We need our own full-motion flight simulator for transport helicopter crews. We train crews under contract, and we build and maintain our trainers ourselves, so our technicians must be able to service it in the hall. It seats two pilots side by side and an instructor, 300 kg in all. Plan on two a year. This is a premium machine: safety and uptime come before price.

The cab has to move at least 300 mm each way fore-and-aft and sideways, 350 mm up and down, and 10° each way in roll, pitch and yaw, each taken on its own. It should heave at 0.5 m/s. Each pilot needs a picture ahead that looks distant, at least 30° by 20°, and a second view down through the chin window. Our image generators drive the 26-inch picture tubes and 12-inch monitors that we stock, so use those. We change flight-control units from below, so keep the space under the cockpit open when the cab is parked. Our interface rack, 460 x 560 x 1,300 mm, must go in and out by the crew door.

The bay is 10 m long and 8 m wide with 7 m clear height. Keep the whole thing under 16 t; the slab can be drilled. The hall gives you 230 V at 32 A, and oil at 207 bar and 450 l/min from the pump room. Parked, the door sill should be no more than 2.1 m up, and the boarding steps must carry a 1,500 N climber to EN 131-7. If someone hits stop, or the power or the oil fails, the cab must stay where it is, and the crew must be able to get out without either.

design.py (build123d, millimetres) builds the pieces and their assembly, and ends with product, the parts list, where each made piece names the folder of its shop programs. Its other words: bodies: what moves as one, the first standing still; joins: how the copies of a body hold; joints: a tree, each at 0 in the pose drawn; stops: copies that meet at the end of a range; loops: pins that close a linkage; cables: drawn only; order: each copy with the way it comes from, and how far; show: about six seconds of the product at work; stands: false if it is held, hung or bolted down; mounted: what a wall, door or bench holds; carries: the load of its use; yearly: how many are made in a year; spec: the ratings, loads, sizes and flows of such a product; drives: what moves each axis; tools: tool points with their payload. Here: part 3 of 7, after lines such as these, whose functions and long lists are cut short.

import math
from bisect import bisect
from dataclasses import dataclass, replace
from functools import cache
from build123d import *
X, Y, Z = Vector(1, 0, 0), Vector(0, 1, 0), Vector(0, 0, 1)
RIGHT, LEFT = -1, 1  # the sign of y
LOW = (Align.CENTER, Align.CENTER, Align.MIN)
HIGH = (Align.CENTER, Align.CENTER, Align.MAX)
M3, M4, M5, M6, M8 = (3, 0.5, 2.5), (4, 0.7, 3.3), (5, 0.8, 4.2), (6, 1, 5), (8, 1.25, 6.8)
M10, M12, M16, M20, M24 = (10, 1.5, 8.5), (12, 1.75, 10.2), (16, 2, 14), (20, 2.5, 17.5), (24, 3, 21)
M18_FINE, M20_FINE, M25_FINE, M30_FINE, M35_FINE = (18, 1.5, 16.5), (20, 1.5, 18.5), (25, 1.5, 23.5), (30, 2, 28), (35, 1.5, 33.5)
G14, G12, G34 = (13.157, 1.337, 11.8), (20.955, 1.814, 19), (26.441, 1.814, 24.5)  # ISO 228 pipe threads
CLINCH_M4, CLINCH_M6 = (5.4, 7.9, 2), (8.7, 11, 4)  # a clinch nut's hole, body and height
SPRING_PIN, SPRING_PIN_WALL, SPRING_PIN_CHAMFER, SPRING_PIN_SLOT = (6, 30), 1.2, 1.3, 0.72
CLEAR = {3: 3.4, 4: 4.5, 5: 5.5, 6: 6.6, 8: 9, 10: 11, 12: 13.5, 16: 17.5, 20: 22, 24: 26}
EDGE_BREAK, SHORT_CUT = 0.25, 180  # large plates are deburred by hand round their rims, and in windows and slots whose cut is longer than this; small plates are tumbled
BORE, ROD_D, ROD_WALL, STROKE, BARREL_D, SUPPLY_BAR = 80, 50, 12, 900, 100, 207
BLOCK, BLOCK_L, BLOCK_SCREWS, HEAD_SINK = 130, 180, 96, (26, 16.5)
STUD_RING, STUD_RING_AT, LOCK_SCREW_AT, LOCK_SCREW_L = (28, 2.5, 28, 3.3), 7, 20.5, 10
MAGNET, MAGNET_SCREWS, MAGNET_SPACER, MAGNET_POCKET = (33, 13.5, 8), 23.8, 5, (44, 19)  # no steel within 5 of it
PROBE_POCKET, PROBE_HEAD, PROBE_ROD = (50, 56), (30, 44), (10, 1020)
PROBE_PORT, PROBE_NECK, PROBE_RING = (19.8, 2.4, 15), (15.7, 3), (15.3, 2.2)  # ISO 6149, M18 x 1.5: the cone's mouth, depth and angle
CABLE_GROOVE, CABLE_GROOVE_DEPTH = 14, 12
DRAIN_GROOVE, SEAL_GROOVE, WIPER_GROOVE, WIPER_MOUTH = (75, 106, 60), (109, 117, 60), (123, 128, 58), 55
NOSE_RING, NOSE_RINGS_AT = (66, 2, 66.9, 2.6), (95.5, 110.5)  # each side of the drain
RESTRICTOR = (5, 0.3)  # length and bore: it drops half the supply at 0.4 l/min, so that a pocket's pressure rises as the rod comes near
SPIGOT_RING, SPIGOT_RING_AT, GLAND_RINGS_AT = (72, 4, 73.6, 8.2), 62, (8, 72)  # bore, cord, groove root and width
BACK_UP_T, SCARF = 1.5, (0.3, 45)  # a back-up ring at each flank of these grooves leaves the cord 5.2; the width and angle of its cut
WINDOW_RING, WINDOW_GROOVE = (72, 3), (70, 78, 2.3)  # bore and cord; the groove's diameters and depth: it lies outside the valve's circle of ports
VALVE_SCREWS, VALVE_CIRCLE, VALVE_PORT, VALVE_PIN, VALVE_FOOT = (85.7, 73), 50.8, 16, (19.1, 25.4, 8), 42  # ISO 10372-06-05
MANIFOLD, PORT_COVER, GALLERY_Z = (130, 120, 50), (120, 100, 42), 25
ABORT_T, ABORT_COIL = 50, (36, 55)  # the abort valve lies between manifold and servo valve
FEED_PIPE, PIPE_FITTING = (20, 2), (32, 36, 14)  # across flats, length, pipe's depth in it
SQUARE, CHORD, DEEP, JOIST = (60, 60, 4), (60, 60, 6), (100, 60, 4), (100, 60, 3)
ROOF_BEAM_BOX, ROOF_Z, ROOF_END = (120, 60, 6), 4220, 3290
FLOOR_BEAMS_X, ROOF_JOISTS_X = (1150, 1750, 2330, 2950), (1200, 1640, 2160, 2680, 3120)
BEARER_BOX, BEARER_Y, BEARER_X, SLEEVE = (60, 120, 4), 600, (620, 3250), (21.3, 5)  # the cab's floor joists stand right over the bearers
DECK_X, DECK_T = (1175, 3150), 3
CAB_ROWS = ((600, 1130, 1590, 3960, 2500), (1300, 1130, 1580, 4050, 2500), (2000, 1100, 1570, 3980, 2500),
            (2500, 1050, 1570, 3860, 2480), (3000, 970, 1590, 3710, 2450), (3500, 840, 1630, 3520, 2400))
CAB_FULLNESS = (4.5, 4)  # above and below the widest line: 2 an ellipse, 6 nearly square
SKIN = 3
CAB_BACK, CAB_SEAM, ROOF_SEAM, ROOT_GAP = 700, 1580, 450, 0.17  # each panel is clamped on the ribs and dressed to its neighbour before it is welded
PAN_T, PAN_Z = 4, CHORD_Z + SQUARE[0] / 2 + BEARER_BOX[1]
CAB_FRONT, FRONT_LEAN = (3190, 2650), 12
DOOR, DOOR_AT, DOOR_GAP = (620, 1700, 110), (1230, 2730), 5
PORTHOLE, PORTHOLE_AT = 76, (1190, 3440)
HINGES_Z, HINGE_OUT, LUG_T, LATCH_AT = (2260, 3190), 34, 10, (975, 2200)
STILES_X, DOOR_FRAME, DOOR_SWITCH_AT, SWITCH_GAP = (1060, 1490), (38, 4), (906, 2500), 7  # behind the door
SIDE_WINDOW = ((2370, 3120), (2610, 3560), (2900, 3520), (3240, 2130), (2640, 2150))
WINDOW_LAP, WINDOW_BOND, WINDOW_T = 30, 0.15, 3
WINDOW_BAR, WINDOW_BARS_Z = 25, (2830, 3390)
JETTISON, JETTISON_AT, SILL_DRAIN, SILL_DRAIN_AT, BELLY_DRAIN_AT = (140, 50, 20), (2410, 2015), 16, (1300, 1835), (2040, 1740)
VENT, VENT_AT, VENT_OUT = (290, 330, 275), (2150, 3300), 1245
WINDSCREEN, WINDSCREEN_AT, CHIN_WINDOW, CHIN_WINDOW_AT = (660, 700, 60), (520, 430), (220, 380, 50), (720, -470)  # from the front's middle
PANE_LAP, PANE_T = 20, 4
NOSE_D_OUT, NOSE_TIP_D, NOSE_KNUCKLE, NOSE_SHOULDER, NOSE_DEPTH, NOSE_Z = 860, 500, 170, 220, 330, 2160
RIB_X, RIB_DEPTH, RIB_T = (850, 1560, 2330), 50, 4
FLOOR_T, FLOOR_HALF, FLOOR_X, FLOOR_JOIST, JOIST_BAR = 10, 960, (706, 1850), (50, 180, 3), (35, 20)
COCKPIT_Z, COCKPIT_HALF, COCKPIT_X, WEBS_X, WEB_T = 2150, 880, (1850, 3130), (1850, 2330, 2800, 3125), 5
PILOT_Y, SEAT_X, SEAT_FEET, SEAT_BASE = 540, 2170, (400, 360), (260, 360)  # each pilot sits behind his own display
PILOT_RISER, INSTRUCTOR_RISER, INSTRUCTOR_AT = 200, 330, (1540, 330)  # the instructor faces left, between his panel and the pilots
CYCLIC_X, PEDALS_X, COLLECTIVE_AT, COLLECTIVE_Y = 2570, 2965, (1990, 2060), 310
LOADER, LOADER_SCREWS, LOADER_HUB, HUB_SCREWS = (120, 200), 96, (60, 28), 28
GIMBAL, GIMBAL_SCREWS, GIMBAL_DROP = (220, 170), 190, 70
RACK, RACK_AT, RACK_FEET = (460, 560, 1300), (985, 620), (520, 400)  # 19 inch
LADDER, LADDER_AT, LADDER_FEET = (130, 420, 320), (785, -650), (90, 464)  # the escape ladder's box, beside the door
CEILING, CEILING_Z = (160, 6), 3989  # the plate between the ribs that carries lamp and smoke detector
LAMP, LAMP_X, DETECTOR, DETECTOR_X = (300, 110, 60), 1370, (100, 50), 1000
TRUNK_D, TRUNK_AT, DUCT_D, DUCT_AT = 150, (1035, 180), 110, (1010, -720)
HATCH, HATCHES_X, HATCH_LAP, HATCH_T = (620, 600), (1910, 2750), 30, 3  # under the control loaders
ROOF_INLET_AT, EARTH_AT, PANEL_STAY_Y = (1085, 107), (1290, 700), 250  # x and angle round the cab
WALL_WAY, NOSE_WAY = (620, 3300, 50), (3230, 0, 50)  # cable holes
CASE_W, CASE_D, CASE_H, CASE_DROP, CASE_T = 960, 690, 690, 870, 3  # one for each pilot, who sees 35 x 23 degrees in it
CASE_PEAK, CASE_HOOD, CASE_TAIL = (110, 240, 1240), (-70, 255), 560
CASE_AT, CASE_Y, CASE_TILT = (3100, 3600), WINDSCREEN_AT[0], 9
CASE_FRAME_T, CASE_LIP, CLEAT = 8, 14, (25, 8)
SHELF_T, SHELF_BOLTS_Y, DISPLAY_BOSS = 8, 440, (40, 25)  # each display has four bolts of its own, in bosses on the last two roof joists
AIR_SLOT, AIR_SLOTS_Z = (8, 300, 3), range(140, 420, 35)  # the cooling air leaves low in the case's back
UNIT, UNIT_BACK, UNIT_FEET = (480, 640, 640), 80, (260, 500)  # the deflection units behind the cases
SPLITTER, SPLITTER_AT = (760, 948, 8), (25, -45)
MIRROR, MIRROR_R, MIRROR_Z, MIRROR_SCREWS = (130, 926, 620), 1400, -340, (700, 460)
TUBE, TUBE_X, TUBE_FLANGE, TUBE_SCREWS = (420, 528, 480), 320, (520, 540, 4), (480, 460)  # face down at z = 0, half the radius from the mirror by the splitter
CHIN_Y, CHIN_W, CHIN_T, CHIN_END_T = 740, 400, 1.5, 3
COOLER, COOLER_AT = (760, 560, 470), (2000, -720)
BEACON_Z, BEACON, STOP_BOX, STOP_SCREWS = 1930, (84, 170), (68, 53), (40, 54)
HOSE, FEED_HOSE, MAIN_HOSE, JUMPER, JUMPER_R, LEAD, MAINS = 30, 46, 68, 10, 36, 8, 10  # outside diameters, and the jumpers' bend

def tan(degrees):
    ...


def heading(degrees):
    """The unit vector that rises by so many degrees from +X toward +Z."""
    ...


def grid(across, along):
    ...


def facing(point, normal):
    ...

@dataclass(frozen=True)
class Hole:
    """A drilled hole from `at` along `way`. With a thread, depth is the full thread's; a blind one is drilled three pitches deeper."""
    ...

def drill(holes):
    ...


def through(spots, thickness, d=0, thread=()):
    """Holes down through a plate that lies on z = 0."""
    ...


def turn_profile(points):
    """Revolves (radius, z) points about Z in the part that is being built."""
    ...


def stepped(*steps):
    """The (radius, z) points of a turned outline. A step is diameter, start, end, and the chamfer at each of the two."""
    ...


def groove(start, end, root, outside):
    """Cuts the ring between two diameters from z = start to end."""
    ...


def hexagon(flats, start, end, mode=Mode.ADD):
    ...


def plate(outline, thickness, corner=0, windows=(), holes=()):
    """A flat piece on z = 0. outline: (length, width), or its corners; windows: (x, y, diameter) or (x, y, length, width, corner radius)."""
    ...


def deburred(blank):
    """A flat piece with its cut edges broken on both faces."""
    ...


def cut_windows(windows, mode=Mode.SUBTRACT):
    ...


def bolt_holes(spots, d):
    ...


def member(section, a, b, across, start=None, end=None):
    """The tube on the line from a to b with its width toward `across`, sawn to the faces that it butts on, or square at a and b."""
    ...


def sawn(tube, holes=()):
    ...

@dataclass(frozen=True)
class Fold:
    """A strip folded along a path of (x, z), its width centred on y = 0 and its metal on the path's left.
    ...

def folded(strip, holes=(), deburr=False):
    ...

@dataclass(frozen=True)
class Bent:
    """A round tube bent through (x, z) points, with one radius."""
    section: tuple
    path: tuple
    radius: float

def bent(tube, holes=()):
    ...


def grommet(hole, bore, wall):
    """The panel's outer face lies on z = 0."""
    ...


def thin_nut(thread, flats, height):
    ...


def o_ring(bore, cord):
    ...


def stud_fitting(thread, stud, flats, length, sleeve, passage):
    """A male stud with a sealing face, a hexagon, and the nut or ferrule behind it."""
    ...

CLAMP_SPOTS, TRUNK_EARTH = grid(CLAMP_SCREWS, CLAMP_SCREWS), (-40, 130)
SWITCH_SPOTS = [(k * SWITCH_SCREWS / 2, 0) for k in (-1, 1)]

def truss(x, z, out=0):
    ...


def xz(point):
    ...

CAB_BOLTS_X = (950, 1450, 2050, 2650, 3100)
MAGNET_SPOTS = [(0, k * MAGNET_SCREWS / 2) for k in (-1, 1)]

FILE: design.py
def make_back_up_ring():
    """Keeps a spigot's O-ring out of the gap behind it. It is opened at its scarf cut to go into the groove."""
    with BuildPart() as ring:
        Cylinder(BORE / 2, BACK_UP_T)
        Cylinder(SPIGOT_RING[2] / 2, BACK_UP_T, mode=Mode.SUBTRACT)
        Box(BORE, SCARF[0], 3 * BACK_UP_T, rotation=(SCARF[1], 0, 0), align=(Align.MIN, Align.CENTER, Align.CENTER), mode=Mode.SUBTRACT)
    return ring.part


def make_nose_ring():
    return o_ring(*NOSE_RING[:2])


def make_stud_ring():
    return o_ring(*STUD_RING[:2])


def make_restrictor():
    with BuildPart() as jet:
        Cylinder(M4[0] / 2, RESTRICTOR[0], align=HIGH)
        Cylinder(RESTRICTOR[1] / 2, RESTRICTOR[0], align=HIGH, mode=Mode.SUBTRACT)
        hexagon(2, -2, 0, Mode.SUBTRACT)
    return jet.part


def make_lead_bush():
    """The fork presses it on the probe's lead in the cap plate's groove."""
    with BuildPart() as bush:
        Box(BLOCK / 3, CABLE_GROOVE, CABLE_GROOVE_DEPTH, align=(Align.MAX, Align.CENTER, Align.CENTER))
        Cylinder(LEAD / 2, BLOCK, rotation=(0, 90, 0), mode=Mode.SUBTRACT)
    return bush.part


def make_lead_tie():
    """Round the barrel and the valve's lead, which lies on +y."""
    with BuildPart() as tie:
        for more, mode in ((1.5, Mode.ADD), (0, Mode.SUBTRACT)):
            big, small, apart = BARREL_D / 2 + more, LEAD / 2 + more + 0.2, (BARREL_D + LEAD) / 2
            way = heading(math.degrees(math.asin((big - small) / apart)))
            with BuildSketch():
                Circle(big)
                with Locations((0, apart)):
                    Circle(small)
                Polygon((big * way.X, big * way.Z), (small * way.X, apart + small * way.Z), (-small * way.X, apart + small * way.Z), (-big * way.X, big * way.Z), align=None)
            extrude(amount=3.8, both=True, mode=mode)
    return tie.part


def make_window_ring():
    return o_ring(*WINDOW_RING)


def make_probe_ring():
    return o_ring(*PROBE_RING)


def make_rod_seal():
    """A U-cup 50 x 60 x 7: its heel is at z = 0, and its lips open toward the oil."""
    inner, outer = ROD_D / 2, SEAL_GROOVE[2] / 2
    with BuildPart() as seal:
        turn_profile([(inner + 0.2, 0), (outer - 0.2, 0), (outer + 0.3, 5.8), (outer - 0.6, 7), (outer - 1.5, 7), (inner + 2.5, 3.8), (inner + 1.5, 7), (inner + 0.6, 7), (inner - 0.3, 5.8)])
    return seal.part


def make_wiper():
    """Its body lies in the groove, and its lip stands out through the mouth."""
    inner, outer = ROD_D / 2, WIPER_GROOVE[2] / 2
    with BuildPart() as wiper:
        turn_profile([(inner + 1, 0), (outer, 0), (outer, 5), (inner + 2, 5), (inner + 0.6, 7), (inner - 0.3, 7)])
    return wiper.part


def make_length_probe():
    """Magnetostrictive length probe: its head seats at z = 0."""
    with BuildPart() as probe:
        hexagon(27, -10, 0)
        Cylinder(PROBE_HEAD[0] / 2 - 2, PROBE_HEAD[1], align=HIGH)
        Cylinder(M18_FINE[0] / 2, 22, align=LOW)
        groove(0, PROBE_NECK[1], PROBE_NECK[0], M18_FINE[0] + 1)
        Cylinder(PROBE_ROD[0] / 2, PROBE_ROD[1], align=LOW)
    return probe.part


def magnet_ring(thickness):
    with BuildPart() as ring:
        Cylinder(MAGNET[0] / 2, thickness, align=LOW)
        drill(through([(0, 0)], thickness, MAGNET[1]) + through(MAGNET_SPOTS, thickness, CLEAR[4]))
    return ring.part


def make_probe_magnet():
    return magnet_ring(MAGNET[2])


def make_magnet_spacer():
    return magnet_ring(MAGNET_SPACER)


def locating_pin():
    with Locations(VALVE_PIN[:2]):
        Cylinder(3.15, 5, align=HIGH)


LOCK_OUTLET = [Hole((MANIFOLD[0] / 2, -10, ABORT_T / 2), -X, 14, thread=G14)]


def make_abort_valve():
    """A sandwich block with its pilot's coil toward the cap end, a relief cartridge on each side, and a port for the rod lock."""
    with BuildPart() as valve:
        Box(*MANIFOLD[:2], ABORT_T, align=LOW)
        with Locations(facing((0, -MANIFOLD[1] / 2, ABORT_T / 2), -Y)):
            Cylinder(ABORT_COIL[0] / 2, ABORT_COIL[1], align=LOW)
        with Locations((0, MANIFOLD[1] / 3, ABORT_T * 0.6)):
            Cylinder(10, MANIFOLD[0] + 40, rotation=(0, 90, 0))
        locating_pin()
        drill(through(grid(*VALVE_SCREWS), ABORT_T, CLEAR[10]) + [Hole((*VALVE_PIN[:2], ABORT_T), -Z, 7, VALVE_PIN[2])] + LOCK_OUTLET)
    return valve.part


def make_servo_valve():
    """Spool body with its end caps, pilot stage and socket."""
    with BuildPart() as valve:
        Box(116, 104, VALVE_FOOT, align=LOW)
        Box(62, 150, 62, align=LOW)
        with Locations((0, 0, 62)):
            Box(52, 64, 36, align=LOW)
        with Locations(facing((0, -32, 80), -Y)):
            Cylinder(11, 26, align=LOW)
        locating_pin()
        drill(through(grid(*VALVE_SCREWS), VALVE_FOOT, CLEAR[10]))
    return valve.part


def make_pipe_fitting():
    flats, length, depth = PIPE_FITTING
    with BuildPart() as fitting:
        add(stud_fitting(G12, 14, flats, length, flats - 4, 14))
        hexagon(flats, length - 18, length)
        with Locations((0, 0, length - depth)):
            Cylinder(FEED_PIPE[0] / 2, depth, align=LOW, mode=Mode.SUBTRACT)
        Cylinder(7, length, align=LOW, mode=Mode.SUBTRACT)
    return fitting.part


HOSE_END, JUMPER_END = 75, 30


def swivel_fitting(thread, stud, flats, length, sleeve, passage, nut):
    """A stud adapter, and on its cone the swivel nut and ferrule of a hose."""
    with BuildPart() as fitting:
        hexagon(nut, 0.5 * flats, flats)
        Cylinder(passage / 2, length, align=LOW, mode=Mode.SUBTRACT)
        add(stud_fitting(thread, stud, flats, length, sleeve, passage))
    return fitting.part


def make_hose_fitting():
    return swivel_fitting(G34, 16, 32, HOSE_END, 34, 16, 36)


def make_jumper_fitting():
    return swivel_fitting(G14, 12, 19, JUMPER_END, 14, 5, 17)


def make_port_plug():
    with BuildPart() as plug:
        Cylinder(G14[0] / 2, 12, align=HIGH)
        Cylinder(9, 5, align=LOW)
        hexagon(6, -2, 5, Mode.SUBTRACT)
    return plug.part


# ================================================================ cab
def cab_row(x):
    """The cab's row at x, on curves through CAB_ROWS that never overshoot them."""
    rates = [[(v - u) / (b[0] - a[0]) for u, v in zip(a, b)] for a, b in zip(CAB_ROWS, CAB_ROWS[1:])]
    slopes = [rates[0], *([2 * p * q / (p + q) if p * q > 0 else 0 for p, q in zip(a, b)] for a, b in zip(rates, rates[1:])), rates[-1]]
    k = min(max(bisect([row[0] for row in CAB_ROWS], x) - 1, 0), len(rates) - 1)
    h = CAB_ROWS[k + 1][0] - CAB_ROWS[k][0]
    t = (x - CAB_ROWS[k][0]) / h
    return [(1 + 2 * t) * (1 - t) ** 2 * a + t * (1 - t) ** 2 * h * p + t * t * (3 - 2 * t) * b + t * t * (t - 1) * h * q
            for a, b, p, q in zip(CAB_ROWS[k], CAB_ROWS[k + 1], slopes[k], slopes[k + 1])]


def skin_point(x, angle):
    _, half, bottom, top, mid = cab_row(x)
    c, s = math.cos(math.radians(angle)), math.sin(math.radians(angle))
    n = CAB_FULLNESS[s < 0]
    r = (abs(c) ** n + abs(s) ** n) ** (-1 / n)
    return Vector(x, half * r * c, mid + r * s * (top - mid if s > 0 else mid - bottom))


def skin_normal(x, angle):
    return (skin_point(x, angle + 0.1) - skin_point(x, angle - 0.1)).cross(skin_point(x + 1, angle) - skin_point(x - 1, angle)).normalized()


def cab_outline(x, depth):
    """The closed section at x, so far inside the outer skin."""
    points = []
    for angle in range(-90, 270, 6):
        normal = skin_normal(x, angle)
        points.append(skin_point(x, angle) - Vector(0, normal.Y, normal.Z) * depth / (1 - normal.X**2))
    return Wire([Edge.make_spline(points, periodic=True, parameters=list(range(len(points) + 1)))])


@cache
def cab_body(depth):
    first, last, count = CAB_ROWS[0][0], CAB_ROWS[-1][0], 12
    return Solid.make_loft([cab_outline(first + (last - first) * k / count, depth) for k in range(count + 1)])


def on_skin(x, z):
    """The tangent plane of the right side at (x, z): its z looks outward and its x forward."""
    low, high = 90, 270
    while high - low > 1e-6:
        angle = (low + high) / 2
        low, high = (angle, high) if skin_point(x, angle).Z > z else (low, angle)
    point, normal = cab_body(0).find_intersection_points(Axis((x, -2 * CAB_ROWS[0][1], z), Y))[0][0], skin_normal(x, angle)
    return Plane(point, Z.cross(normal), normal)


PAN_TOP = PAN_Z + PAN_T
FRONT = Plane((CAB_FRONT[0], 0, CAB_FRONT[1]), Y, heading(FRONT_LEAN))  # x to the left, y up the slope, z forward
CAB_TOP, CAB_SIDE = 4200, 1300  # clear of the skin
LIP = -(WINDOW_BOND + WINDOW_T)  # flat plates stand so far proud of the skin
RIM_FIT = 0.02  # their rims follow it in arcs, so closely


def front_x(z):
    return CAB_FRONT[0] - (z - CAB_FRONT[1]) * tan(FRONT_LEAN)


def inset(corners, by):
    """A convex polygon with each side moved inward."""
    points = [Vector(*corner) for corner in corners]
    turn = math.copysign(1, (points[1] - points[0]).cross(points[2] - points[1]).Z)
    normals = [Z.cross(b - a).normalized() * turn for a, b in zip(points, points[1:] + points[:1])]
    return [tuple(p + (a + b) / (1 + a.dot(b)) * by)[:2] for p, a, b in zip(points, normals[-1:] + normals, normals)]


def box_corners(at, size, less=0):
    return [(at[0] + i * (size[0] / 2 - less), at[1] + j * (size[1] / 2 - less)) for i, j in ((-1, -1), (1, -1), (1, 1), (-1, 1))]


def prism(corners, radius, y0, y1):
    """An (x, z) outline run across the cab from y0 to y1."""
    with BuildPart(mode=Mode.PRIVATE) as room:
        with BuildSketch(Plane.XZ.offset(-y0)) as outline:
            Polygon(*corners, align=None)
            if radius:
                fillet(outline.vertices(), radius)
        extrude(amount=y1 - y0, dir=Y)
    return room.part


REAR_ZONE, LATCH_ZONE, HINGE_ZONE = (((a, PAN_TOP), (b, PAN_TOP), (b, CAB_TOP), (a, CAB_TOP)) for a, b in ((CAB_BACK, CAB_SEAM), (CAB_BACK, DOOR_AT[0]), (DOOR_AT[0] + ROOT_GAP, CAB_SEAM)))
FRONT_ZONE = ((CAB_SEAM + ROOT_GAP, PAN_TOP), (front_x(PAN_TOP), PAN_TOP), (front_x(CAB_TOP), CAB_TOP), (CAB_SEAM + ROOT_GAP, CAB_TOP))
ROOF_ZONE = ((CAB_BACK, 3200), (front_x(3200), 3200), (front_x(CAB_TOP), CAB_TOP), (CAB_BACK, CAB_TOP))
DOORWAY = (box_corners(DOOR_AT, DOOR), DOOR[2])
DOOR_LEAF = (box_corners(DOOR_AT, DOOR, DOOR_GAP), DOOR[2] - DOOR_GAP)
WINDOW_OPENING = (inset(SIDE_WINDOW, WINDOW_LAP), 25)
VENT_OPENING = (box_corners(VENT_AT, VENT, -0.1), 0)
LATCH, PORT, SILL, BELLY_DRAIN = (on_skin(*at) for at in (LATCH_AT, PORTHOLE_AT, SILL_DRAIN_AT, BELLY_DRAIN_AT))
ROOF_NORMAL = skin_normal(*ROOF_INLET_AT)
ROOF_INLET = facing(cab_body(0).find_intersection_points(Axis(skin_point(*ROOF_INLET_AT) + ROOF_NORMAL * 50, -ROOF_NORMAL))[0][0], ROOF_NORMAL)
GROMMETS = {"Wall": (WALL_WAY[2], 42, SKIN), "Nose": (NOSE_WAY[2], 42, PAN_T), "Chin": (20, 15, CHIN_T),  # hole, bore, panel
            "Trunk": (TRUNK_D + 20, TRUNK_D + 2, PAN_T), "Duct": (DUCT_D + 10, DUCT_D, PAN_T), "Roof": (DUCT_D + 10, DUCT_D, SKIN)}
*DOOR_HOLES, SILL_HOLE, BELLY_HOLE, ROOF_HOLE = (Hole(tuple(face.offset(5).origin), -face.z_dir, SKIN + 10, d)
                                                 for face, d in ((LATCH, M25_FINE[0] + 0.4), (PORT, PORTHOLE), (SILL, SILL_DRAIN), (BELLY_DRAIN, SILL_DRAIN), (ROOF_INLET, GROMMETS["Roof"][0] + 0.4)))


def panel(zone, y0, y1, openings=(), depth=0, radius=0, holes=()):
    """The part of the skin that lies in a zone, seen from the side."""
    with BuildPart() as piece:
        add(cab_body(depth))
        add(prism(zone, radius, y0, y1), mode=Mode.INTERSECT)
        add(cab_body(depth + SKIN), mode=Mode.SUBTRACT)
        for corners, corner in openings:
            add(prism(corners, corner, y0, y1), mode=Mode.SUBTRACT)
        drill(holes)
    return piece.part


def make_latch_side_skin():
    return panel(LATCH_ZONE, -CAB_SIDE, -ROOF_SEAM, [DOORWAY])


def make_hinge_side_skin():
    return panel(HINGE_ZONE, -CAB_SIDE, -ROOF_SEAM, [DOORWAY], holes=[SILL_HOLE])


def make_left_rear_skin():
    return panel(REAR_ZONE, ROOF_SEAM, CAB_SIDE)


def make_right_front_skin():
    return panel(FRONT_ZONE, -CAB_SIDE, -ROOF_SEAM, [WINDOW_OPENING, VENT_OPENING], holes=[BELLY_HOLE])


def make_left_front_skin():
    return panel(FRONT_ZONE, ROOF_SEAM, CAB_SIDE, [WINDOW_OPENING])


def make_roof_skin():
    return panel(ROOF_ZONE, ROOT_GAP - ROOF_SEAM, ROOF_SEAM - ROOT_GAP, holes=[ROOF_HOLE])


def make_door():
    return panel(DOOR_LEAF[0], -CAB_SIDE, -ROOF_SEAM, radius=DOOR_LEAF[1], holes=DOOR_HOLES)


def make_right_window_blank():
    with BuildPart() as blank:
        add(panel(SIDE_WINDOW, -CAB_SIDE, -ROOF_SEAM, depth=LIP, radius=15))
        chamfer(blank.faces().sort_by(SortBy.AREA)[-2:].edges(), EDGE_BREAK)
    return blank.part


def make_left_window_blank():
    with BuildPart() as blank:
        mirror(make_right_window_blank(), about=Plane.XZ)
    return blank.part


def window_bar(height, y0, y1):
    """Covers a seam across a window blank."""
    def edge(a, b, z):
        return a[0] + (b[0] - a[0]) * (z - a[1]) / (b[1] - a[1]), z

    low, high = (height + k * WINDOW_BAR / 2 for k in (-1, 1))
    corners = inset(SIDE_WINDOW, 5)
    rear, front = (corners[0], corners[1 if height > corners[0][1] else 4]), corners[2:4]
    return panel((edge(*rear, low), edge(*front, low), edge(*front, high), edge(*rear, high)), y0, y1, depth=2 * LIP)


def make_right_window_bar():
    return window_bar(WINDOW_BARS_Z[0], -CAB_SIDE, -ROOF_SEAM)


def make_left_window_bar():
    return window_bar(WINDOW_BARS_Z[0], ROOF_SEAM, CAB_SIDE)


def make_right_upper_window_bar():
    return window_bar(WINDOW_BARS_Z[1], -CAB_SIDE, -ROOF_SEAM)


def make_left_upper_window_bar():
    return window_bar(WINDOW_BARS_Z[1], ROOF_SEAM, CAB_SIDE)


def station(x):
    """The plane across the cab at x: its own x is the product's y."""
    return Plane((x, 0, 0), Y, X)


def half_frame(x, outer, inner, thickness, holes=(), span=(PAN_TOP, CAB_TOP)):
    """The right half of a flat frame that follows the skin at x, between two heights."""
    with BuildPart() as piece:
        with BuildSketch():
            add(station(x).to_local_coords(Face(cab_outline(x, outer))))
            if inner:
                add(station(x).to_local_coords(Face(cab_outline(x, inner))), mode=Mode.SUBTRACT)
            with Locations((0, span[0])):
                Rectangle(CAB_SIDE, span[1] - span[0], align=(Align.MAX, Align.MIN), mode=Mode.INTERSECT)
        extrude(amount=thickness, dir=Z)
        drill(holes)
    return piece.part


def arcs_along(edge, start=0, end=1):
    points = [edge @ (start + (end - start) * k / 8) for k in range(9)]
    arc, middle = Edge.make_three_point_arc(*points[::4]), (start + end) / 2
    return [arc] if all(arc.distance_to(point) < RIM_FIT for point in points) else arcs_along(edge, start, middle) + arcs_along(edge, middle, end)


def lipped(blank):
    """A flat plate that stands proud of the skin: its rim is laid out in arcs, and deburred."""
    under, top = blank.faces().filter_by(Plane.XY).sort_by(Axis.Z)
    with BuildPart() as piece:
        with BuildSketch():
            make_face([part for edge in under.outer_wire().edges() for part in ([edge] if edge.geom_type == GeomType.LINE else arcs_along(edge))])
            for opening in under.inner_wires():
                make_face(opening.edges(), mode=Mode.SUBTRACT)
        extrude(amount=top.center().Z, dir=Z)
    return deburred(piece.part)


def make_rear_wall():
    return lipped(half_frame(CAB_BACK, LIP, 0, SKIN, through([(-WALL_WAY[0], WALL_WAY[1])], SKIN, WALL_WAY[2])))


def make_rear_rib():
    return half_frame(RIB_X[0] + RIB_T / 2, SKIN + 0.4, RIB_DEPTH, RIB_T)


def make_front_rib():
    return half_frame(RIB_X[1] + RIB_T / 2, SKIN + 0.25, RIB_DEPTH, RIB_T)


def make_cockpit_rib():
    return half_frame(RIB_X[2] + RIB_T / 2, SKIN + 0.45, RIB_DEPTH, RIB_T)


def door_stile(x):
    return half_frame(x + DOOR_FRAME[1] / 2, SKIN + 0.25, DOOR_FRAME[0], DOOR_FRAME[1], span=[DOOR_AT[1] + k * (DOOR[1] / 2 - 45) for k in (-1, 1)])


def make_latch_stile():
    return door_stile(STILES_X[0])


def make_hinge_stile():
    return door_stile(STILES_X[1])


def make_door_rail():
    return plate((STILES_X[1] - STILES_X[0] - DOOR_FRAME[1], DOOR_FRAME[0] - 10), DOOR_FRAME[1])


def make_wall_grommet():
    return grommet(*GROMMETS["Wall"])


def make_nose_grommet():
    return grommet(*GROMMETS["Nose"])


def make_chin_grommet():
    return grommet(*GROMMETS["Chin"])


def make_trunk_grommet():
    return grommet(*GROMMETS["Trunk"])


def make_duct_grommet():
    return grommet(*GROMMETS["Duct"])


def make_roof_grommet():
    return grommet(*GROMMETS["Roof"])


WINDSCREENS = [(k * WINDSCREEN_AT[0], WINDSCREEN_AT[1], *WINDSCREEN) for k in (-1, 1)]
CHIN_WINDOWS = [(k * CHIN_WINDOW_AT[0], CHIN_WINDOW_AT[1], *CHIN_WINDOW) for k in (-1, 1)]
PAN_BOLTS = [(x, k * BEARER_Y) for x in CAB_BOLTS_X for k in (-1, 1)]
TRUNK_HOLE = (*TRUNK_AT, GROMMETS["Trunk"][0])
HATCH_SPOTS = [(i * (HATCH[0] + HATCH_LAP) / 2, j * (HATCH[1] + HATCH_LAP) / 2) for i in (-1, 0, 1) for j in (-1, 0, 1) if i or j]
HATCH_NUTS = [(x + dx, dy) for x in HATCHES_X for dx, dy in HATCH_SPOTS]
PAN_HOLES = through(HATCH_NUTS, PAN_T, CLINCH_M6[0])

def make_front_frame():
    foot = (PAN_TOP - CAB_FRONT[1]) / math.cos(math.radians(FRONT_LEAN))
    outline = FRONT.to_local_coords(section(cab_body(LIP), FRONT))
    with BuildPart() as frame:
        with BuildSketch():
            add(outline)
            with Locations((0, foot)):
                Rectangle(2 * CAB_SIDE, CAB_TOP, align=(Align.CENTER, Align.MIN), mode=Mode.INTERSECT)
            cut_windows(WINDSCREENS + CHIN_WINDOWS)
        extrude(amount=SKIN, dir=Z)
    return lipped(frame.part)


def make_belly_pan():
    outline = Pos(0, 0, -PAN_TOP) * section(cab_body(LIP), Plane.XY.offset(PAN_TOP))
    with BuildPart() as pan:
        with BuildSketch():
            add(outline)
            with Locations((CAB_BACK - 8, 0)):
                Rectangle(front_x(PAN_TOP) - CAB_BACK + 16, 2 * CAB_SIDE, align=(Align.MIN, Align.CENTER), mode=Mode.INTERSECT)
            cut_windows(bolt_holes(PAN_BOLTS, 10) + [TRUNK_HOLE, (*DUCT_AT, GROMMETS["Duct"][0]), NOSE_WAY] + [(x, 0, *HATCH, 30) for x in HATCHES_X])
        extrude(amount=PAN_T, dir=Z)
        drill(PAN_HOLES)
    return lipped(pan.part)


def make_hatch_cover():
    return deburred(plate((HATCH[0] + 2 * HATCH_LAP, HATCH[1] + 2 * HATCH_LAP), HATCH_T, 15, bolt_holes(HATCH_SPOTS, 6)))


def nose_form(depth):
    """Half the nose's section, so far inside its skin."""
    tip, shoulder, rim = inset(((0, 0), (NOSE_TIP_D / 2, 0), (NOSE_D_OUT / 2, NOSE_SHOULDER), (NOSE_D_OUT / 2, NOSE_DEPTH), (0, NOSE_DEPTH)), depth)[1:4]
    with BuildSketch(mode=Mode.PRIVATE) as form:
        Polygon((0, depth), tip, shoulder, (rim[0], NOSE_DEPTH), (0, NOSE_DEPTH), align=None)
        fillet([form.vertices().sort_by_distance(corner)[0] for corner in (tip, shoulder)], NOSE_KNUCKLE - depth)
    return form.sketch


def make_nose_cone():
    """Its tip is at z = 0."""
    with BuildPart() as nose:
        with BuildSketch(Plane.XZ):
            for depth, mode in ((0, Mode.ADD), (SKIN, Mode.SUBTRACT)):
                add(nose_form(depth), mode=mode)
        revolve(axis=Axis.Z)
    return nose.part


def make_windscreen():
    return plate((WINDSCREEN[0] + 2 * PANE_LAP, WINDSCREEN[1] + 2 * PANE_LAP), PANE_T, WINDSCREEN[2] + PANE_LAP)


# the vent box passes through the skin; in its own frame x runs outward from its open back
VENT_T, FAN, FAN_SCREWS, VENT_MOUTH = 2, (120, 38), 105, (60, 15)
VENT_SHELL = Fold(((0, -VENT[1] / 2), (VENT[2], -VENT[1] / 2), (VENT[2], VENT[1] / 2), (0, VENT[1] / 2)), VENT[0] - 2 * VENT_T, VENT_T, 3,
                  ((0, VENT[2] - 85, 0, 80, 150, 8), (1, VENT[1] / 2 + VENT_MOUTH[0], VENT_MOUTH[1], 140, 200, 8)))
VENT_BAFFLE_HOLES = through(grid(FAN_SCREWS, FAN_SCREWS), 4, thread=M4)


def make_vent_shell():
    return folded(VENT_SHELL, deburr=True)


def make_vent_cheek():
    return deburred(plate((VENT[2], VENT[1]), VENT_T, 4))


def make_vent_baffle():
    return plate((VENT[0], VENT[1]), 4, 4, [(0, 0, FAN[0] - 6)], VENT_BAFFLE_HOLES)


def make_vent_grille():
    return deburred(plate((220, 160), 1.5, 8, [(0, 18 * k, 190, 7, 3) for k in range(-3, 4)]))


def make_fan():
    with BuildPart() as fan:
        Box(FAN[0], FAN[0], FAN[1], align=LOW)
        groove(0, FAN[1] - 4, 50, FAN[0] - 6)
        with PolarLocations(40, 4):
            Cylinder(16, FAN[1], align=LOW, mode=Mode.SUBTRACT)
        drill(through(grid(FAN_SCREWS, FAN_SCREWS), FAN[1], CLEAR[4]))
    return fan.part


# ---------------------------------------------------------------- door fittings
HINGE_FACES = [on_skin(DOOR_AT[0] + DOOR[0] / 2, z) for z in HINGES_Z]
HINGE_POINTS = [face.origin + Vector(face.z_dir.X, face.z_dir.Y, 0).normalized() * HINGE_OUT for face in HINGE_FACES]
DOOR_AXIS = (HINGE_POINTS[1] - HINGE_POINTS[0]).normalized()
HINGES = [Plane(point, DOOR_AXIS.cross(face.z_dir), DOOR_AXIS) for point, face in zip(HINGE_POINTS, HINGE_FACES)]  # y toward the skin
CAB_LUG_FOOT, DOOR_LUG_FOOT, LUG_REACH, LUG_R, HINGE_PIN, DOOR_SWING = HINGE_OUT - 0.4, HINGE_OUT - 0.05, 95, 15, 10, 105
LUG_SIDES, LUG_PLAY = (1, -1), (2, 0.05)  # the cab's lugs lie between the door's: the upper one carries it, and the lower one keeps it from lifting
HEEL_R, CAM_W, CAM_T, CAM_RAMP, LATCH_DEPTH, DOOR_STOP = 44, 30, 8, (8, 1.5), 18, (60, 80, 4)
SPINDLE_D, SPINDLE_SQUARE, LATCH_NUT_T = 18, 12, 4  # a person who falls against the door gives 90 N/mm2 in the square, and 65 in the cam
STRIKER, STRIKER_AT = (26, 50, 1.5), -72  # behind the skin, where the cam rides up
CAM_GAP = STRIKER[2] + 0.05
DOOR_SEAL, SEAL_BEAD, SEAL_SQUEEZE = (13, 8), 6, 0.9  # it reaches so far inside and outside the doorway's edge
LEVER_SOCKET, LEVER_HUB, SWITCH_PAD = 8, 14, (40, 26, 10)
SPINDLE_HOLE = [Hole((0, 0, -LATCH_DEPTH - CAM_T - LEVER_SOCKET), Z, 14, thread=M6)]
SWITCH_PAD_HOLES = through(SWITCH_SPOTS, SWITCH_PAD[2], thread=M4)
HEEL_ANGLE = math.degrees(math.asin(HINGE_OUT / HEEL_R)) - DOOR_SWING
CAB_LUG_HOLE, DOOR_LUG_HOLE = through([(0, 0)], LUG_T, HINGE_PIN - 0.02), through([(0, 0)], LUG_T, HINGE_PIN + 0.1)


def make_cab_lug():
    return plate(((-LUG_R, -LUG_R), (LUG_R, -LUG_R), (LUG_REACH, CAB_LUG_FOOT - 12), (LUG_REACH, CAB_LUG_FOOT), (12, CAB_LUG_FOOT), (-LUG_R, LUG_R - 5)), LUG_T, 4, holes=CAB_LUG_HOLE)


def make_door_lug():
    """Its heel meets the cab when the door is wide open."""
    heel = xz(heading(HEEL_ANGLE) * (HEEL_R + 4))
    return plate(((-LUG_R, -LUG_R), (heel[0] - 16, heel[1]), heel, (LUG_R, LUG_R - 5), (-18, DOOR_LUG_FOOT), (-LUG_REACH, DOOR_LUG_FOOT), (-LUG_REACH, DOOR_LUG_FOOT - 12)), LUG_T, 4, holes=DOOR_LUG_HOLE)


def make_hinge_pin():
    with BuildPart() as pin:
        Cylinder(HINGE_PIN / 2, 2 * LUG_T + 4, align=LOW)
    return pin.part


def make_door_stop():
    return plate(DOOR_STOP[:2], DOOR_STOP[2], 6)


def make_latch_striker():
    return plate(STRIKER[:2], STRIKER[2], 4)


def make_door_seal():
    """A strip round the door's edge that covers the gap, and presses on the skin with a bead."""
    def ring(by):
        return prism(box_corners(DOOR_AT, DOOR, -by), DOOR[2] + by, -CAB_SIDE, -ROOF_SEAM)

    inside, outside = DOOR_SEAL
    with BuildPart(mode=Mode.PRIVATE) as hollow:
        add(cab_body(LIP + SKIN))
        add(ring(outside - SEAL_BEAD), mode=Mode.INTERSECT)
    with BuildPart() as seal:
        add(cab_body(LIP))
        add(ring(outside), mode=Mode.INTERSECT)
        for void in (ring(-inside), cab_body(SEAL_SQUEEZE), hollow.part):
            add(void, mode=Mode.SUBTRACT)
    return seal.part


def make_jettison_handle():
    """A dummy of the helicopter's own; its lever points along -x."""
    length, boss, height = JETTISON
    with BuildPart() as handle:
        Cylinder(boss / 2, height, align=LOW)
        with BuildSketch(Plane.XY.offset(height)) as lever:
            Polygon((0, -boss / 2 + 2), (0, boss / 2 - 2), (-length, 10), (-length, -10), align=None)
            fillet(lever.vertices().group_by(Axis.X)[0], 6)
        extrude(amount=-height / 2)
    return handle.part


def make_drain_plug():
    with BuildPart() as plug:
        turn_profile([(0, 3), (SILL_DRAIN / 2 + 2, 3), (SILL_DRAIN / 2 + 5, 0.1), (SILL_DRAIN / 2 - 0.03, 0.1), (SILL_DRAIN / 2 - 0.03, -8), (0, -8)])
    return plug.part


def make_latch_body():
    """Its flange lies on the door."""
    with BuildPart() as body:
        turn_profile([(SPINDLE_D / 2 + 0.05, 5), (17, 5), (20, 0), (M25_FINE[0] / 2, 0), (M25_FINE[0] / 2, -LATCH_DEPTH), (SPINDLE_D / 2 + 0.05, -LATCH_DEPTH)])
    return body.part


def make_latch_nut():
    return thin_nut(M25_FINE, 32, LATCH_NUT_T)


def make_latch_handle():
    """Lever and spindle, with a square for the cam and the inside lever."""
    with BuildPart() as handle:
        with Locations((0, 0, -LATCH_DEPTH - 0.1)):
            Cylinder(SPINDLE_D / 2, 40, align=LOW)
            Box(SPINDLE_SQUARE, SPINDLE_SQUARE, CAM_T + LEVER_SOCKET - 0.1, align=HIGH)
        with Locations((0, 0, 5.1)):
            Cylinder(13, 36, align=LOW)
        with Locations((-40, 0, 34)):
            Box(100, 16, 12)
        drill(SPINDLE_HOLE)
    return handle.part


def make_latch_cam():
    """Cranked, so that it reaches behind the door's frame; its ramps draw the door on to its seal."""
    with BuildPart() as cam:
        with BuildSketch(Plane.XZ):
            low, high = -LATCH_DEPTH - 0.1, -SKIN - CAM_GAP
            Polygon((16, low), (-36, low), (-52, high), (-84, high), (-84, high - CAM_T), (-55, high - CAM_T), (-39, low - CAM_T), (16, low - CAM_T), align=None)
        extrude(amount=CAM_W / 2, both=True)
        with BuildSketch(Plane.YZ):
            for k in (-1, 1):
                Polygon(*((k * (CAM_W / 2 - CAM_RAMP[0]), high), (k * CAM_W / 2, high - CAM_RAMP[1]), (k * CAM_W / 2, high))[::k], align=None)
        extrude(amount=-90, mode=Mode.SUBTRACT)
        Box(SPINDLE_SQUARE + 0.1, SPINDLE_SQUARE + 0.1, 60, mode=Mode.SUBTRACT)
    return cam.part


def make_inside_lever():
    """Its hub lies on the cam at z = 0."""
    with BuildPart() as lever:
        Cylinder(13, LEVER_HUB, align=HIGH)
        with Locations((-45, 0, 8 - LEVER_HUB)):
            Box(90, 16, 8, align=HIGH)
        Box(SPINDLE_SQUARE + 0.1, SPINDLE_SQUARE + 0.1, LEVER_SOCKET, align=HIGH, mode=Mode.SUBTRACT)
        Cylinder(CLEAR[6] / 2, LEVER_HUB, align=HIGH, mode=Mode.SUBTRACT)
    return lever.part


def make_peephole():
    with BuildPart() as glass:
        turn_profile([(0, 7), (PORTHOLE / 2, 5), (PORTHOLE / 2 + 9, 0.4), (PORTHOLE / 2 - 0.2, 0.4), (PORTHOLE / 2 - 0.2, -10), (0, -10)])
    return glass.part


def make_interlock():
    with BuildPart() as switch:
        Box(40, 26, 16, align=LOW)
        drill(through(SWITCH_SPOTS, 16, CLEAR[4]))
    return switch.part


def make_interlock_magnet():
    return make_interlock()


def make_switch_pad():
    return plate(SWITCH_PAD[:2], SWITCH_PAD[2], 3, holes=SWITCH_PAD_HOLES)


# ---------------------------------------------------------------- inside the cab
FLOOR_UNDER = PAN_TOP + FLOOR_JOIST[1]
FLOOR_Z, COCKPIT_UNDER = FLOOR_UNDER + FLOOR_T, COCKPIT_Z - FLOOR_T
JOIST_TUBE = member(FLOOR_JOIST, (FLOOR_X[0], 0, PAN_TOP + FLOOR_JOIST[1] / 2), (COCKPIT_X[1], 0, PAN_TOP + FLOOR_JOIST[1] / 2), Y)
JOIST_HOLES = [Hole((0, -FLOOR_JOIST[1] / 2, x - FLOOR_X[0]), Y, FLOOR_JOIST[2], CLEAR[10]) for x in CAB_BOLTS_X]
JOIST_BAR_HOLES = [Hole((0, -JOIST_BAR[1] / 2, x - FLOOR_X[0]), Y, JOIST_BAR[1], thread=M10) for x in CAB_BOLTS_X]
LADDER_SPOTS, LAMP_SPOTS, DETECTOR_SPOTS = grid(*LADDER_FEET), *([(k * (length + 20) / 2, 0) for k in (-1, 1)] for length in (LAMP[0], DETECTOR[0]))
PILOTS = (-PILOT_Y, PILOT_Y)
SEAT_SPOTS, RACK_SPOTS, LOADER_SPOTS, GIMBAL_SPOTS, HUB_SPOTS = grid(*SEAT_FEET), grid(*RACK_FEET[::-1]), grid(LOADER_SCREWS, LOADER_SCREWS), grid(GIMBAL_SCREWS, GIMBAL_SCREWS), grid(HUB_SCREWS, HUB_SCREWS)
LEVER_T, LEVER_RISE, LEVER_L, GRIP_L, STICK_FOOT = 12, 38, 640, 120, 50
SOCKET_PIN, GRIP_PIN = 45, 25  # from the stick's foot and from its top


def around(at, spots):
    return [(at[0] + x, at[1] + y) for x, y in spots]


CABIN_FLOOR_HOLES = through(around(INSTRUCTOR_AT, grid(*SEAT_FEET[::-1])) + around(RACK_AT, RACK_SPOTS) + around(LADDER_AT, LADDER_SPOTS) + around(TRUNK_AT, CLAMP_SPOTS) + [EARTH_AT], FLOOR_T, thread=M8)
COCKPIT_HOLES = through([spot for y in PILOTS for spot in around((SEAT_X, y), SEAT_SPOTS)], FLOOR_T, thread=M8) + through(
    [spot for y in PILOTS for spot in around((CYCLIC_X, y), GIMBAL_SPOTS) + around((PEDALS_X, y), LOADER_SPOTS)], FLOOR_T, CLEAR[8])
LOADER_HOLES = [Hole((x, y, 0), -Z, 16, thread=M8) for x, y in LOADER_SPOTS]
CEILING_HOLES = through(around((LAMP_X, 0), LAMP_SPOTS) + around((DETECTOR_X, 0), DETECTOR_SPOTS), CEILING[1], thread=M4)
HUB_HOLES = [Hole((x, y, LOADER_HUB[1]), -Z, 14, thread=M6) for x, y in HUB_SPOTS]
LEVER_HOLES = through(HUB_SPOTS, LEVER_T, CLEAR[6])
COLLECTIVE_HOLES = LEVER_HOLES + through([(LEVER_L - GRIP_L / 2, 0)], LEVER_T, SPRING_PIN[0])
GIMBAL_HOLES = [Hole((x, y, GIMBAL_DROP), -Z, 16, thread=M8) for x, y in GIMBAL_SPOTS]
STICK = Bent((25, 3), ((0, 0), (0, 170), (70, 300), (70, 410), (10, 525), (10, 630)), 75)
STICK_PINS = ((0, SOCKET_PIN), (STICK.path[-1][0], STICK.path[-1][1] - GRIP_PIN))
STICK_HOLES = [Hole((x, STICK.section[0] / 2, z), -Y, STICK.section[0], SPRING_PIN[0]) for x, z in STICK_PINS]
CONSOLE_W, CONSOLE_T = 170, 5
CONSOLE_SIDE = ((2330, COCKPIT_Z), (3080, COCKPIT_Z), (3080, 2800), (2925, 2930), (2870, 2560), (2870, 2500), (2330, 2410))
PANEL_FACE = Plane((CONSOLE_SIDE[4][0], 0, CONSOLE_SIDE[4][1]), -Y, Y.cross(Vector(CONSOLE_SIDE[4][0] - CONSOLE_SIDE[3][0], 0, CONSOLE_SIDE[4][1] - CONSOLE_SIDE[3][1])))  # y up the panel
CONSOLE_FACE = Plane((CONSOLE_SIDE[6][0], 0, CONSOLE_SIDE[6][1]), -Y, Y.cross(Vector(CONSOLE_SIDE[6][0] - CONSOLE_SIDE[5][0], 0, CONSOLE_SIDE[6][1] - CONSOLE_SIDE[5][1])))
PANEL, CLUSTER, CONTROL_HEAD = (1100, 374), (350, 300), (146, 300)  # the panel ends inboard of the lines of sight to the chin displays
CLUSTER_PITCH = 355
CLUSTER_SPOTS, CONTROL_SPOTS, STOP_SPOTS = grid(CLUSTER[0] - 20, CLUSTER[1] - 20), grid(CONTROL_HEAD[0] - 12, CONTROL_HEAD[1] - 20), grid(*STOP_SCREWS)[::3]
CLUSTERS_AT, CONTROL_AT, CAB_STOP_AT = [(y, PANEL[1] / 2) for y in (-CLUSTER_PITCH, 0, CLUSTER_PITCH)], (0, 330), (0, 80)
PANEL_HOLES = through([spot for at in CLUSTERS_AT for spot in around(at, CLUSTER_SPOTS)], CONSOLE_T, thread=M4)
CONSOLE_HOLES = through(around(CONTROL_AT, CONTROL_SPOTS) + around(CAB_STOP_AT, STOP_SPOTS), CONSOLE_T, thread=M4)
PEDAL = Fold(((70, 0), (0, 0), (0, 110), (70, 230))[::-1], 90, 8, 12)


def pin_hole(z):
    drill([Hole((0, 30, z), -Y, 60, SPRING_PIN[0])])


def make_floor_joist():
    return sawn(JOIST_TUBE, JOIST_HOLES)


def make_joist_bar():
    """Lies in a floor joist; the cab's bolts draw it down, with joist and pan, on the bearer."""
    with BuildPart() as bar:
        Box(*JOIST_BAR, JOIST_TUBE.length, align=LOW)
        drill(JOIST_BAR_HOLES)
    return bar.part


def make_ceiling_plate():
    return plate(box_corners(((RIB_X[0] + RIB_T + RIB_X[1]) / 2, 0), (RIB_X[1] - RIB_X[0] - RIB_T, CEILING[0])), CEILING[1], holes=CEILING_HOLES)


def make_cabin_lamp():
    with BuildPart() as lamp:
        Box(*LAMP, align=LOW)
        fillet(lamp.edges().group_by(Axis.Z)[-1], 25)
        Box(LAMP[0] + 40, LAMP[1], 5, align=LOW)
        drill(through(LAMP_SPOTS, 5, CLEAR[4]))
    return lamp.part


def make_smoke_detector():
    d, height = DETECTOR
    with BuildPart() as detector:
        turn_profile([(0, 0), *stepped((d + 40, 0, 5, 0, 0), (d, 5, 0.6 * height, 0, 5), (0.6 * d, 0.6 * height, height, 0, 5)), (0, height)])
        drill(through(DETECTOR_SPOTS, 5, CLEAR[4]))
    return detector.part


def make_escape_ladder():
    """Its wires are made fast to the base plate; the lid is pulled off and the rungs are thrown out over the sill."""
    with BuildPart() as ladder:
        Box(*LADDER, align=LOW)
        fillet(ladder.edges().group_by(Axis.Z)[-1], 20)
        Box(LADDER[0], LADDER_FEET[1] + 36, 10, align=LOW)
        drill(through(LADDER_SPOTS, 10, CLEAR[8]))
    return ladder.part


def make_cabin_floor():
    return deburred(plate(box_corners((sum(FLOOR_X) / 2, 0), (FLOOR_X[1] - FLOOR_X[0], 2 * FLOOR_HALF)), FLOOR_T, 10, [TRUNK_HOLE], CABIN_FLOOR_HOLES))


def make_deck_web():
    return plate((2 * COCKPIT_HALF - 120, COCKPIT_UNDER - FLOOR_UNDER), WEB_T, windows=[(330 * k, 0, 140) for k in range(-2, 3)])


def make_cockpit_deck():
    openings = [window for y in PILOTS for window in ((CYCLIC_X, y, 130), (PEDALS_X, y, LOADER_HUB[0] + 8), (COLLECTIVE_AT[0] + 140, y + COLLECTIVE_Y, 230, 24, 10))]
    return deburred(plate(box_corners((sum(COCKPIT_X) / 2, 0), (COCKPIT_X[1] - COCKPIT_X[0], 2 * COCKPIT_HALF)), FLOOR_T, 10, openings + [(2900, 0, 80)], COCKPIT_HOLES))


def make_loader_bracket():
    return plate((170, 2 * (COCKPIT_UNDER - COLLECTIVE_AT[1])), FLOOR_T, windows=[(0, 0, LOADER_HUB[0] + 8)], holes=through(LOADER_SPOTS, FLOOR_T, CLEAR[8]))


def make_loader_case():
    with BuildPart() as case:
        Box(LOADER[0], LOADER[0], 80, align=HIGH)
        Cylinder(LOADER[0] / 2 - 10, LOADER[1], align=HIGH)
        Cylinder(20.03, 60, align=HIGH, mode=Mode.SUBTRACT)
        drill(LOADER_HOLES)
    return case.part


def make_loader_output():
    with BuildPart() as output:
        turn_profile([(0, -59.9), (20, -59.9), (20, 0.1), (LOADER_HUB[0] / 2, 0.1), (LOADER_HUB[0] / 2, LOADER_HUB[1]), (0, LOADER_HUB[1])])
        drill(HUB_HOLES)
    return output.part


def make_gimbal_case():
    with BuildPart() as case:
        with Locations((0, 0, GIMBAL_DROP)):
            Box(GIMBAL[0], GIMBAL[0], GIMBAL[1], align=HIGH)
            Box(160, 140.2, GIMBAL[1] - 15, align=HIGH, mode=Mode.SUBTRACT)
        Cylinder(10.03, 180.2, rotation=(90, 0, 0), mode=Mode.SUBTRACT)
        drill(GIMBAL_HOLES)
    return case.part


def make_gimbal_ring():
    with BuildPart() as ring:
        Box(100, 140, 40)
        Cylinder(10, 180, rotation=(90, 0, 0))
        Box(50.2, 90, 40, mode=Mode.SUBTRACT)
        Cylinder(8.03, 90.2, rotation=(0, 90, 0), mode=Mode.SUBTRACT)
    return ring.part


def make_gimbal_socket():
    with BuildPart() as socket:
        Box(50, 36, 40)
        Cylinder(8, 90, rotation=(0, 90, 0))
        Cylinder(17, 110, align=LOW)
        with Locations((0, 0, STICK_FOOT)):
            Cylinder(STICK.section[0] / 2 + 0.05, 60, align=LOW, mode=Mode.SUBTRACT)
        pin_hole(STICK_FOOT + SOCKET_PIN)
    return socket.part


def make_cyclic_stick():
    return bent(STICK, STICK_HOLES)


def make_cyclic_grip():
    with BuildPart() as grip:
        turn_profile([(0, 0), (12.55, 0), (12.55, -50), (22, -50), (17, -35), (20, 20), (17, 55), (26, 75), (22, 100), (0, 105)])
        pin_hole(-GRIP_PIN)
    return grip.part


def make_collective_lever():
    with BuildPart() as lever:
        with BuildSketch():
            Circle(LOADER_HUB[0] / 2 + 2)
            Polygon((0, -24), (LEVER_L, -12), (LEVER_L, 12), (0, 24), align=None)
        extrude(amount=LEVER_T)
        drill(COLLECTIVE_HOLES)
    return deburred(lever.part)


def make_collective_grip():
    with BuildPart() as grip:
        turn_profile([(0, -GRIP_L), (21, -GRIP_L), (19, -GRIP_L / 2), (21, 10), (0, 10)])
        with Locations((0, 0, 10)):
            Box(56, 60, 70, align=LOW)
        with BuildSketch(Plane.XZ):
            Polygon((-12.1, 0), (-14.4, -GRIP_L), (14.4, -GRIP_L), (12.1, 0), align=None)
        extrude(amount=LEVER_T / 2 + 0.1, both=True, mode=Mode.SUBTRACT)
        pin_hole(-GRIP_L / 2)
    return grip.part


def make_rudder_bar():
    return deburred(plate((90, 380), LEVER_T, 8, holes=LEVER_HOLES))


def make_pedal():
    return folded(PEDAL)


def make_console_side():
    return deburred(plate(CONSOLE_SIDE, CONSOLE_T))


def make_panel_stay():
    return deburred(plate(((CONSOLE_SIDE[3][0], COCKPIT_Z), (CONSOLE_SIDE[3][0] + 120, COCKPIT_Z), *CONSOLE_SIDE[3:5]), CONSOLE_T))


def make_console_top():
    return deburred(plate(box_corners((0, 265), (CONSOLE_W, 530)), CONSOLE_T, 3, [(*CONTROL_AT, CONTROL_HEAD[0] - 28, CONTROL_HEAD[1] - 40, 5), (*CAB_STOP_AT, 16)], CONSOLE_HOLES))


def make_instrument_panel():
    return deburred(plate(box_corners((0, PANEL[1] / 2), PANEL), CONSOLE_T, 40, [(*at, 140, CLUSTER[1] - 40, 5) for at in CLUSTERS_AT], PANEL_HOLES))


def make_instrument_cluster():
    """Twelve dials on one plate."""
    with BuildPart() as cluster:
        Box(*CLUSTER, 5, align=LOW)
        Box(130, CLUSTER[1] - 50, 90, align=HIGH)
        with GridLocations(84, 84, 4, 3):
            Cylinder(41, 24, align=LOW)
        with Locations((0, 0, 18)):
            with GridLocations(84, 84, 4, 3):
                Cylinder(37, 6, align=LOW, mode=Mode.SUBTRACT)
        drill(through(CLUSTER_SPOTS, 5, CLEAR[4]))
    return cluster.part


def make_control_head():
    with BuildPart() as head:
        Box(*CONTROL_HEAD, 5, align=LOW)
        Box(CONTROL_HEAD[0] - 34, CONTROL_HEAD[1] - 46, 100, align=HIGH)
        with GridLocations(42, 55, 3, 5):
            Cylinder(9, 24, align=LOW)
        drill(through(CONTROL_SPOTS, 5, CLEAR[4]))
    return head.part


def crew_seat(riser):
    """Rails, a pedestal with the shaker in it, pan and back."""
    with BuildPart() as seat:
        with GridLocations(0, SEAT_FEET[1], 1, 2):
            Box(SEAT_FEET[0] + 40, 40, 10, align=LOW)
        Box(*SEAT_BASE, riser, align=LOW)
        with BuildSketch(Plane.XZ) as side:
            with Locations((0, riser)):
                Polygon((-210, -10), (230, 0), (240, 110), (-110, 90), (-190, 690), (-185, 920), (-275, 920), (-300, 680), align=None)
            fillet(side.vertices(), 30)
        extrude(amount=220, both=True)
        drill(through(SEAT_SPOTS, 10, CLEAR[8]))
    return seat.part


def make_seat():
    return crew_seat(PILOT_RISER)


def make_instructor_seat():
    return crew_seat(INSTRUCTOR_RISER)


def make_rack():
    """Interface rack with the instructor's panel on its face."""
    with BuildPart() as rack:
        Box(RACK[0], RACK_FEET[0] + 40, 10, align=LOW)
        Box(RACK[0], RACK_FEET[0] - 50, RACK[2], align=LOW)
        with Locations(Plane((RACK[0] / 2, 0, RACK[2] / 2 + 40), Y, X)):
            with GridLocations(0, 230, 1, 5):
                Box(430, 210, 8, align=LOW)
        drill(through(RACK_SPOTS, 10, CLEAR[8]))
    return rack.part


# ================================================================ displays
INSIDE_W = CASE_W - 2 * CASE_T
SEAM = CASE_FRAME_T / 2
DECK_TOP = ROOF_Z + DECK_T
CASE_PLACES = [Pos(CASE_AT[0], k * CASE_Y, CASE_AT[1]) * Rot(0, CASE_TILT, 0) for k in (RIGHT, LEFT)]
SHELF = Plane((0, 0, (DECK_TOP - CASE_AT[1]) / math.cos(math.radians(CASE_TILT))), heading(CASE_TILT), heading(CASE_TILT + 90))  # level, on the roof deck
SHELF_END = xz(SHELF.origin - SHELF.x_dir * CASE_TAIL)
UPPER_SIDE = ((0, SEAM), (CASE_D, SEAM), (CASE_D, CASE_H), CASE_PEAK[1:], (CASE_PEAK[0], CASE_PEAK[2]), (CASE_PEAK[0], CASE_H + 30), (0, CASE_H + 30),
              (SHELF_END[0] - 8, SHELF_END[1] + 50), SHELF_END, xz(SHELF.origin))
LOWER_SIDE = ((CASE_HOOD[0], -SEAM), (CASE_HOOD[1], -CASE_DROP), (CASE_D, -CASE_DROP), (CASE_D, -SEAM))
AIR_WINDOW, AIR_Z = (330, 540), 930
CASE_TOP = Fold(((CASE_D, CASE_H), CASE_PEAK[1:], (CASE_PEAK[0], CASE_PEAK[2])), INSIDE_W, CASE_T, 4)
COVER_H, CLEATS_Z = CASE_H - CASE_T - SEAM, (SEAM + CLEAT[0] / 2, CASE_H - 20)
CLEAT_SPOTS, TUBE_SPOTS = [(k * 420, 0) for k in (-1, 0, 1)], grid(*TUBE_SCREWS)
CLEAT_HOLES, CASE_COVER_SPOTS = through(CLEAT_SPOTS, CLEAT[1], thread=M6), [(y, z) for z in CLEATS_Z for y, _ in CLEAT_SPOTS]
CASE_FRAME_HOLES = through(around((TUBE_X, 0), TUBE_SPOTS), CASE_FRAME_T, thread=M6)
UPPER_BACK = Fold(((CASE_PEAK[0], CASE_PEAK[2] - CASE_T), (CASE_PEAK[0], CASE_H), (0, CASE_H), (0, SEAM)), INSIDE_W, CASE_T, 4,
                  ((0, CASE_PEAK[2] - CASE_T - AIR_Z, 0, *AIR_WINDOW, 20), *((2, CASE_H - z, k * CASE_W / 5, *AIR_SLOT) for z in AIR_SLOTS_Z for k in (-1, 1))))
MIRROR_SPOTS = grid(*MIRROR_SCREWS)
LOWER_FRONT = Fold(((CASE_HOOD[1], -CASE_DROP), (CASE_D, -CASE_DROP), (CASE_D, -SEAM)), INSIDE_W, CASE_T, 4, tuple((1, CASE_DROP + MIRROR_Z + z, y, CLEAR[8]) for y, z in MIRROR_SPOTS))
SPLITTER_PLANE = Plane((SPLITTER_AT[0], 0, SPLITTER_AT[1]), heading(-45), heading(45))  # the glass lies on it
CRADLE_T, CRADLE_SCREWS = 12, ((580, -735), (665, -735), (625, -815), (665, -815), (45, -125))
CRADLE_OUTLINE = (SPLITTER_AT, xz(SPLITTER_PLANE.origin + SPLITTER_PLANE.x_dir * SPLITTER[0]), (600, -700), (682, -700), (682, -840), (590, -840), (520, -640), (10, -120))
CRADLE_HOLES = through(CRADLE_SCREWS, CRADLE_T, thread=M8)
UNIT_X = -UNIT_BACK - UNIT[0] / 2  # along the shelf
UNIT_FRONT = SHELF.origin + SHELF.z_dir * 330 - SHELF.x_dir * UNIT_BACK
UNIT_SPOTS = grid(*UNIT_FEET)
UNIT_HOLES = [Hole((x, y, 0), Z, 20, thread=M10) for x, y in UNIT_SPOTS]
MIRROR_HOLES = [Hole((0, y, z), -X, 16, thread=M8) for y, z in MIRROR_SPOTS]
COOLER_SPOTS = grid(COOLER[0] - 160, COOLER[1] - 160)
COOLER_HOLES = [Hole((x, y, 0), Z, 20, thread=M10) for x, y in COOLER_SPOTS]
SHELF_BOLTS_X = [x + k * (JOIST[1] + DISPLAY_BOSS[0]) / 2 for x, k in zip(ROOF_JOISTS_X[-2:], (1, -1))]
SHELF_SPOTS = [(x - (CASE_PLACES[0] * SHELF.location).position.X, k * SHELF_BOLTS_Y) for x in SHELF_BOLTS_X for k in (-1, 1)]
DISPLAY_BOSS_HOLE = through([(0, 0)], DISPLAY_BOSS[1], thread=M10)
SHELF_SCREWS = around((UNIT_X, 0), UNIT_SPOTS) + SHELF_SPOTS
DECK_SCREWS = [(case * SHELF.location * Pos(x, y)).position for case in CASE_PLACES for x, y in SHELF_SCREWS] + [Vector(x, y, DECK_TOP) for x, y in around(COOLER_AT, COOLER_SPOTS)]


def make_roof_deck():
    corners = [(x, k * (truss(x, 0).Y + 10)) for x, k in zip((*DECK_X, *DECK_X[::-1]), (1, 1, -1, -1))]
    return deburred(plate(corners, DECK_T, 10, bolt_holes([(p.X, p.Y) for p in DECK_SCREWS], 10)))


def make_case_upper_side():
    return deburred(plate(UPPER_SIDE, CASE_T))


def make_case_lower_side():
    return deburred(plate(LOWER_SIDE, CASE_T, windows=bolt_holes(CRADLE_SCREWS, 8)))


def make_case_top():
    return folded(CASE_TOP, deburr=True)


def make_case_cover():
    return deburred(plate(box_corners((0, SEAM + COVER_H / 2), (INSIDE_W, COVER_H), 0.5), CASE_T, 3, bolt_holes(CASE_COVER_SPOTS, 6)))


def make_case_cleat():
    return plate((INSIDE_W, CLEAT[0]), CLEAT[1], holes=CLEAT_HOLES)


def make_case_upper_back():
    return folded(UPPER_BACK, deburr=True)
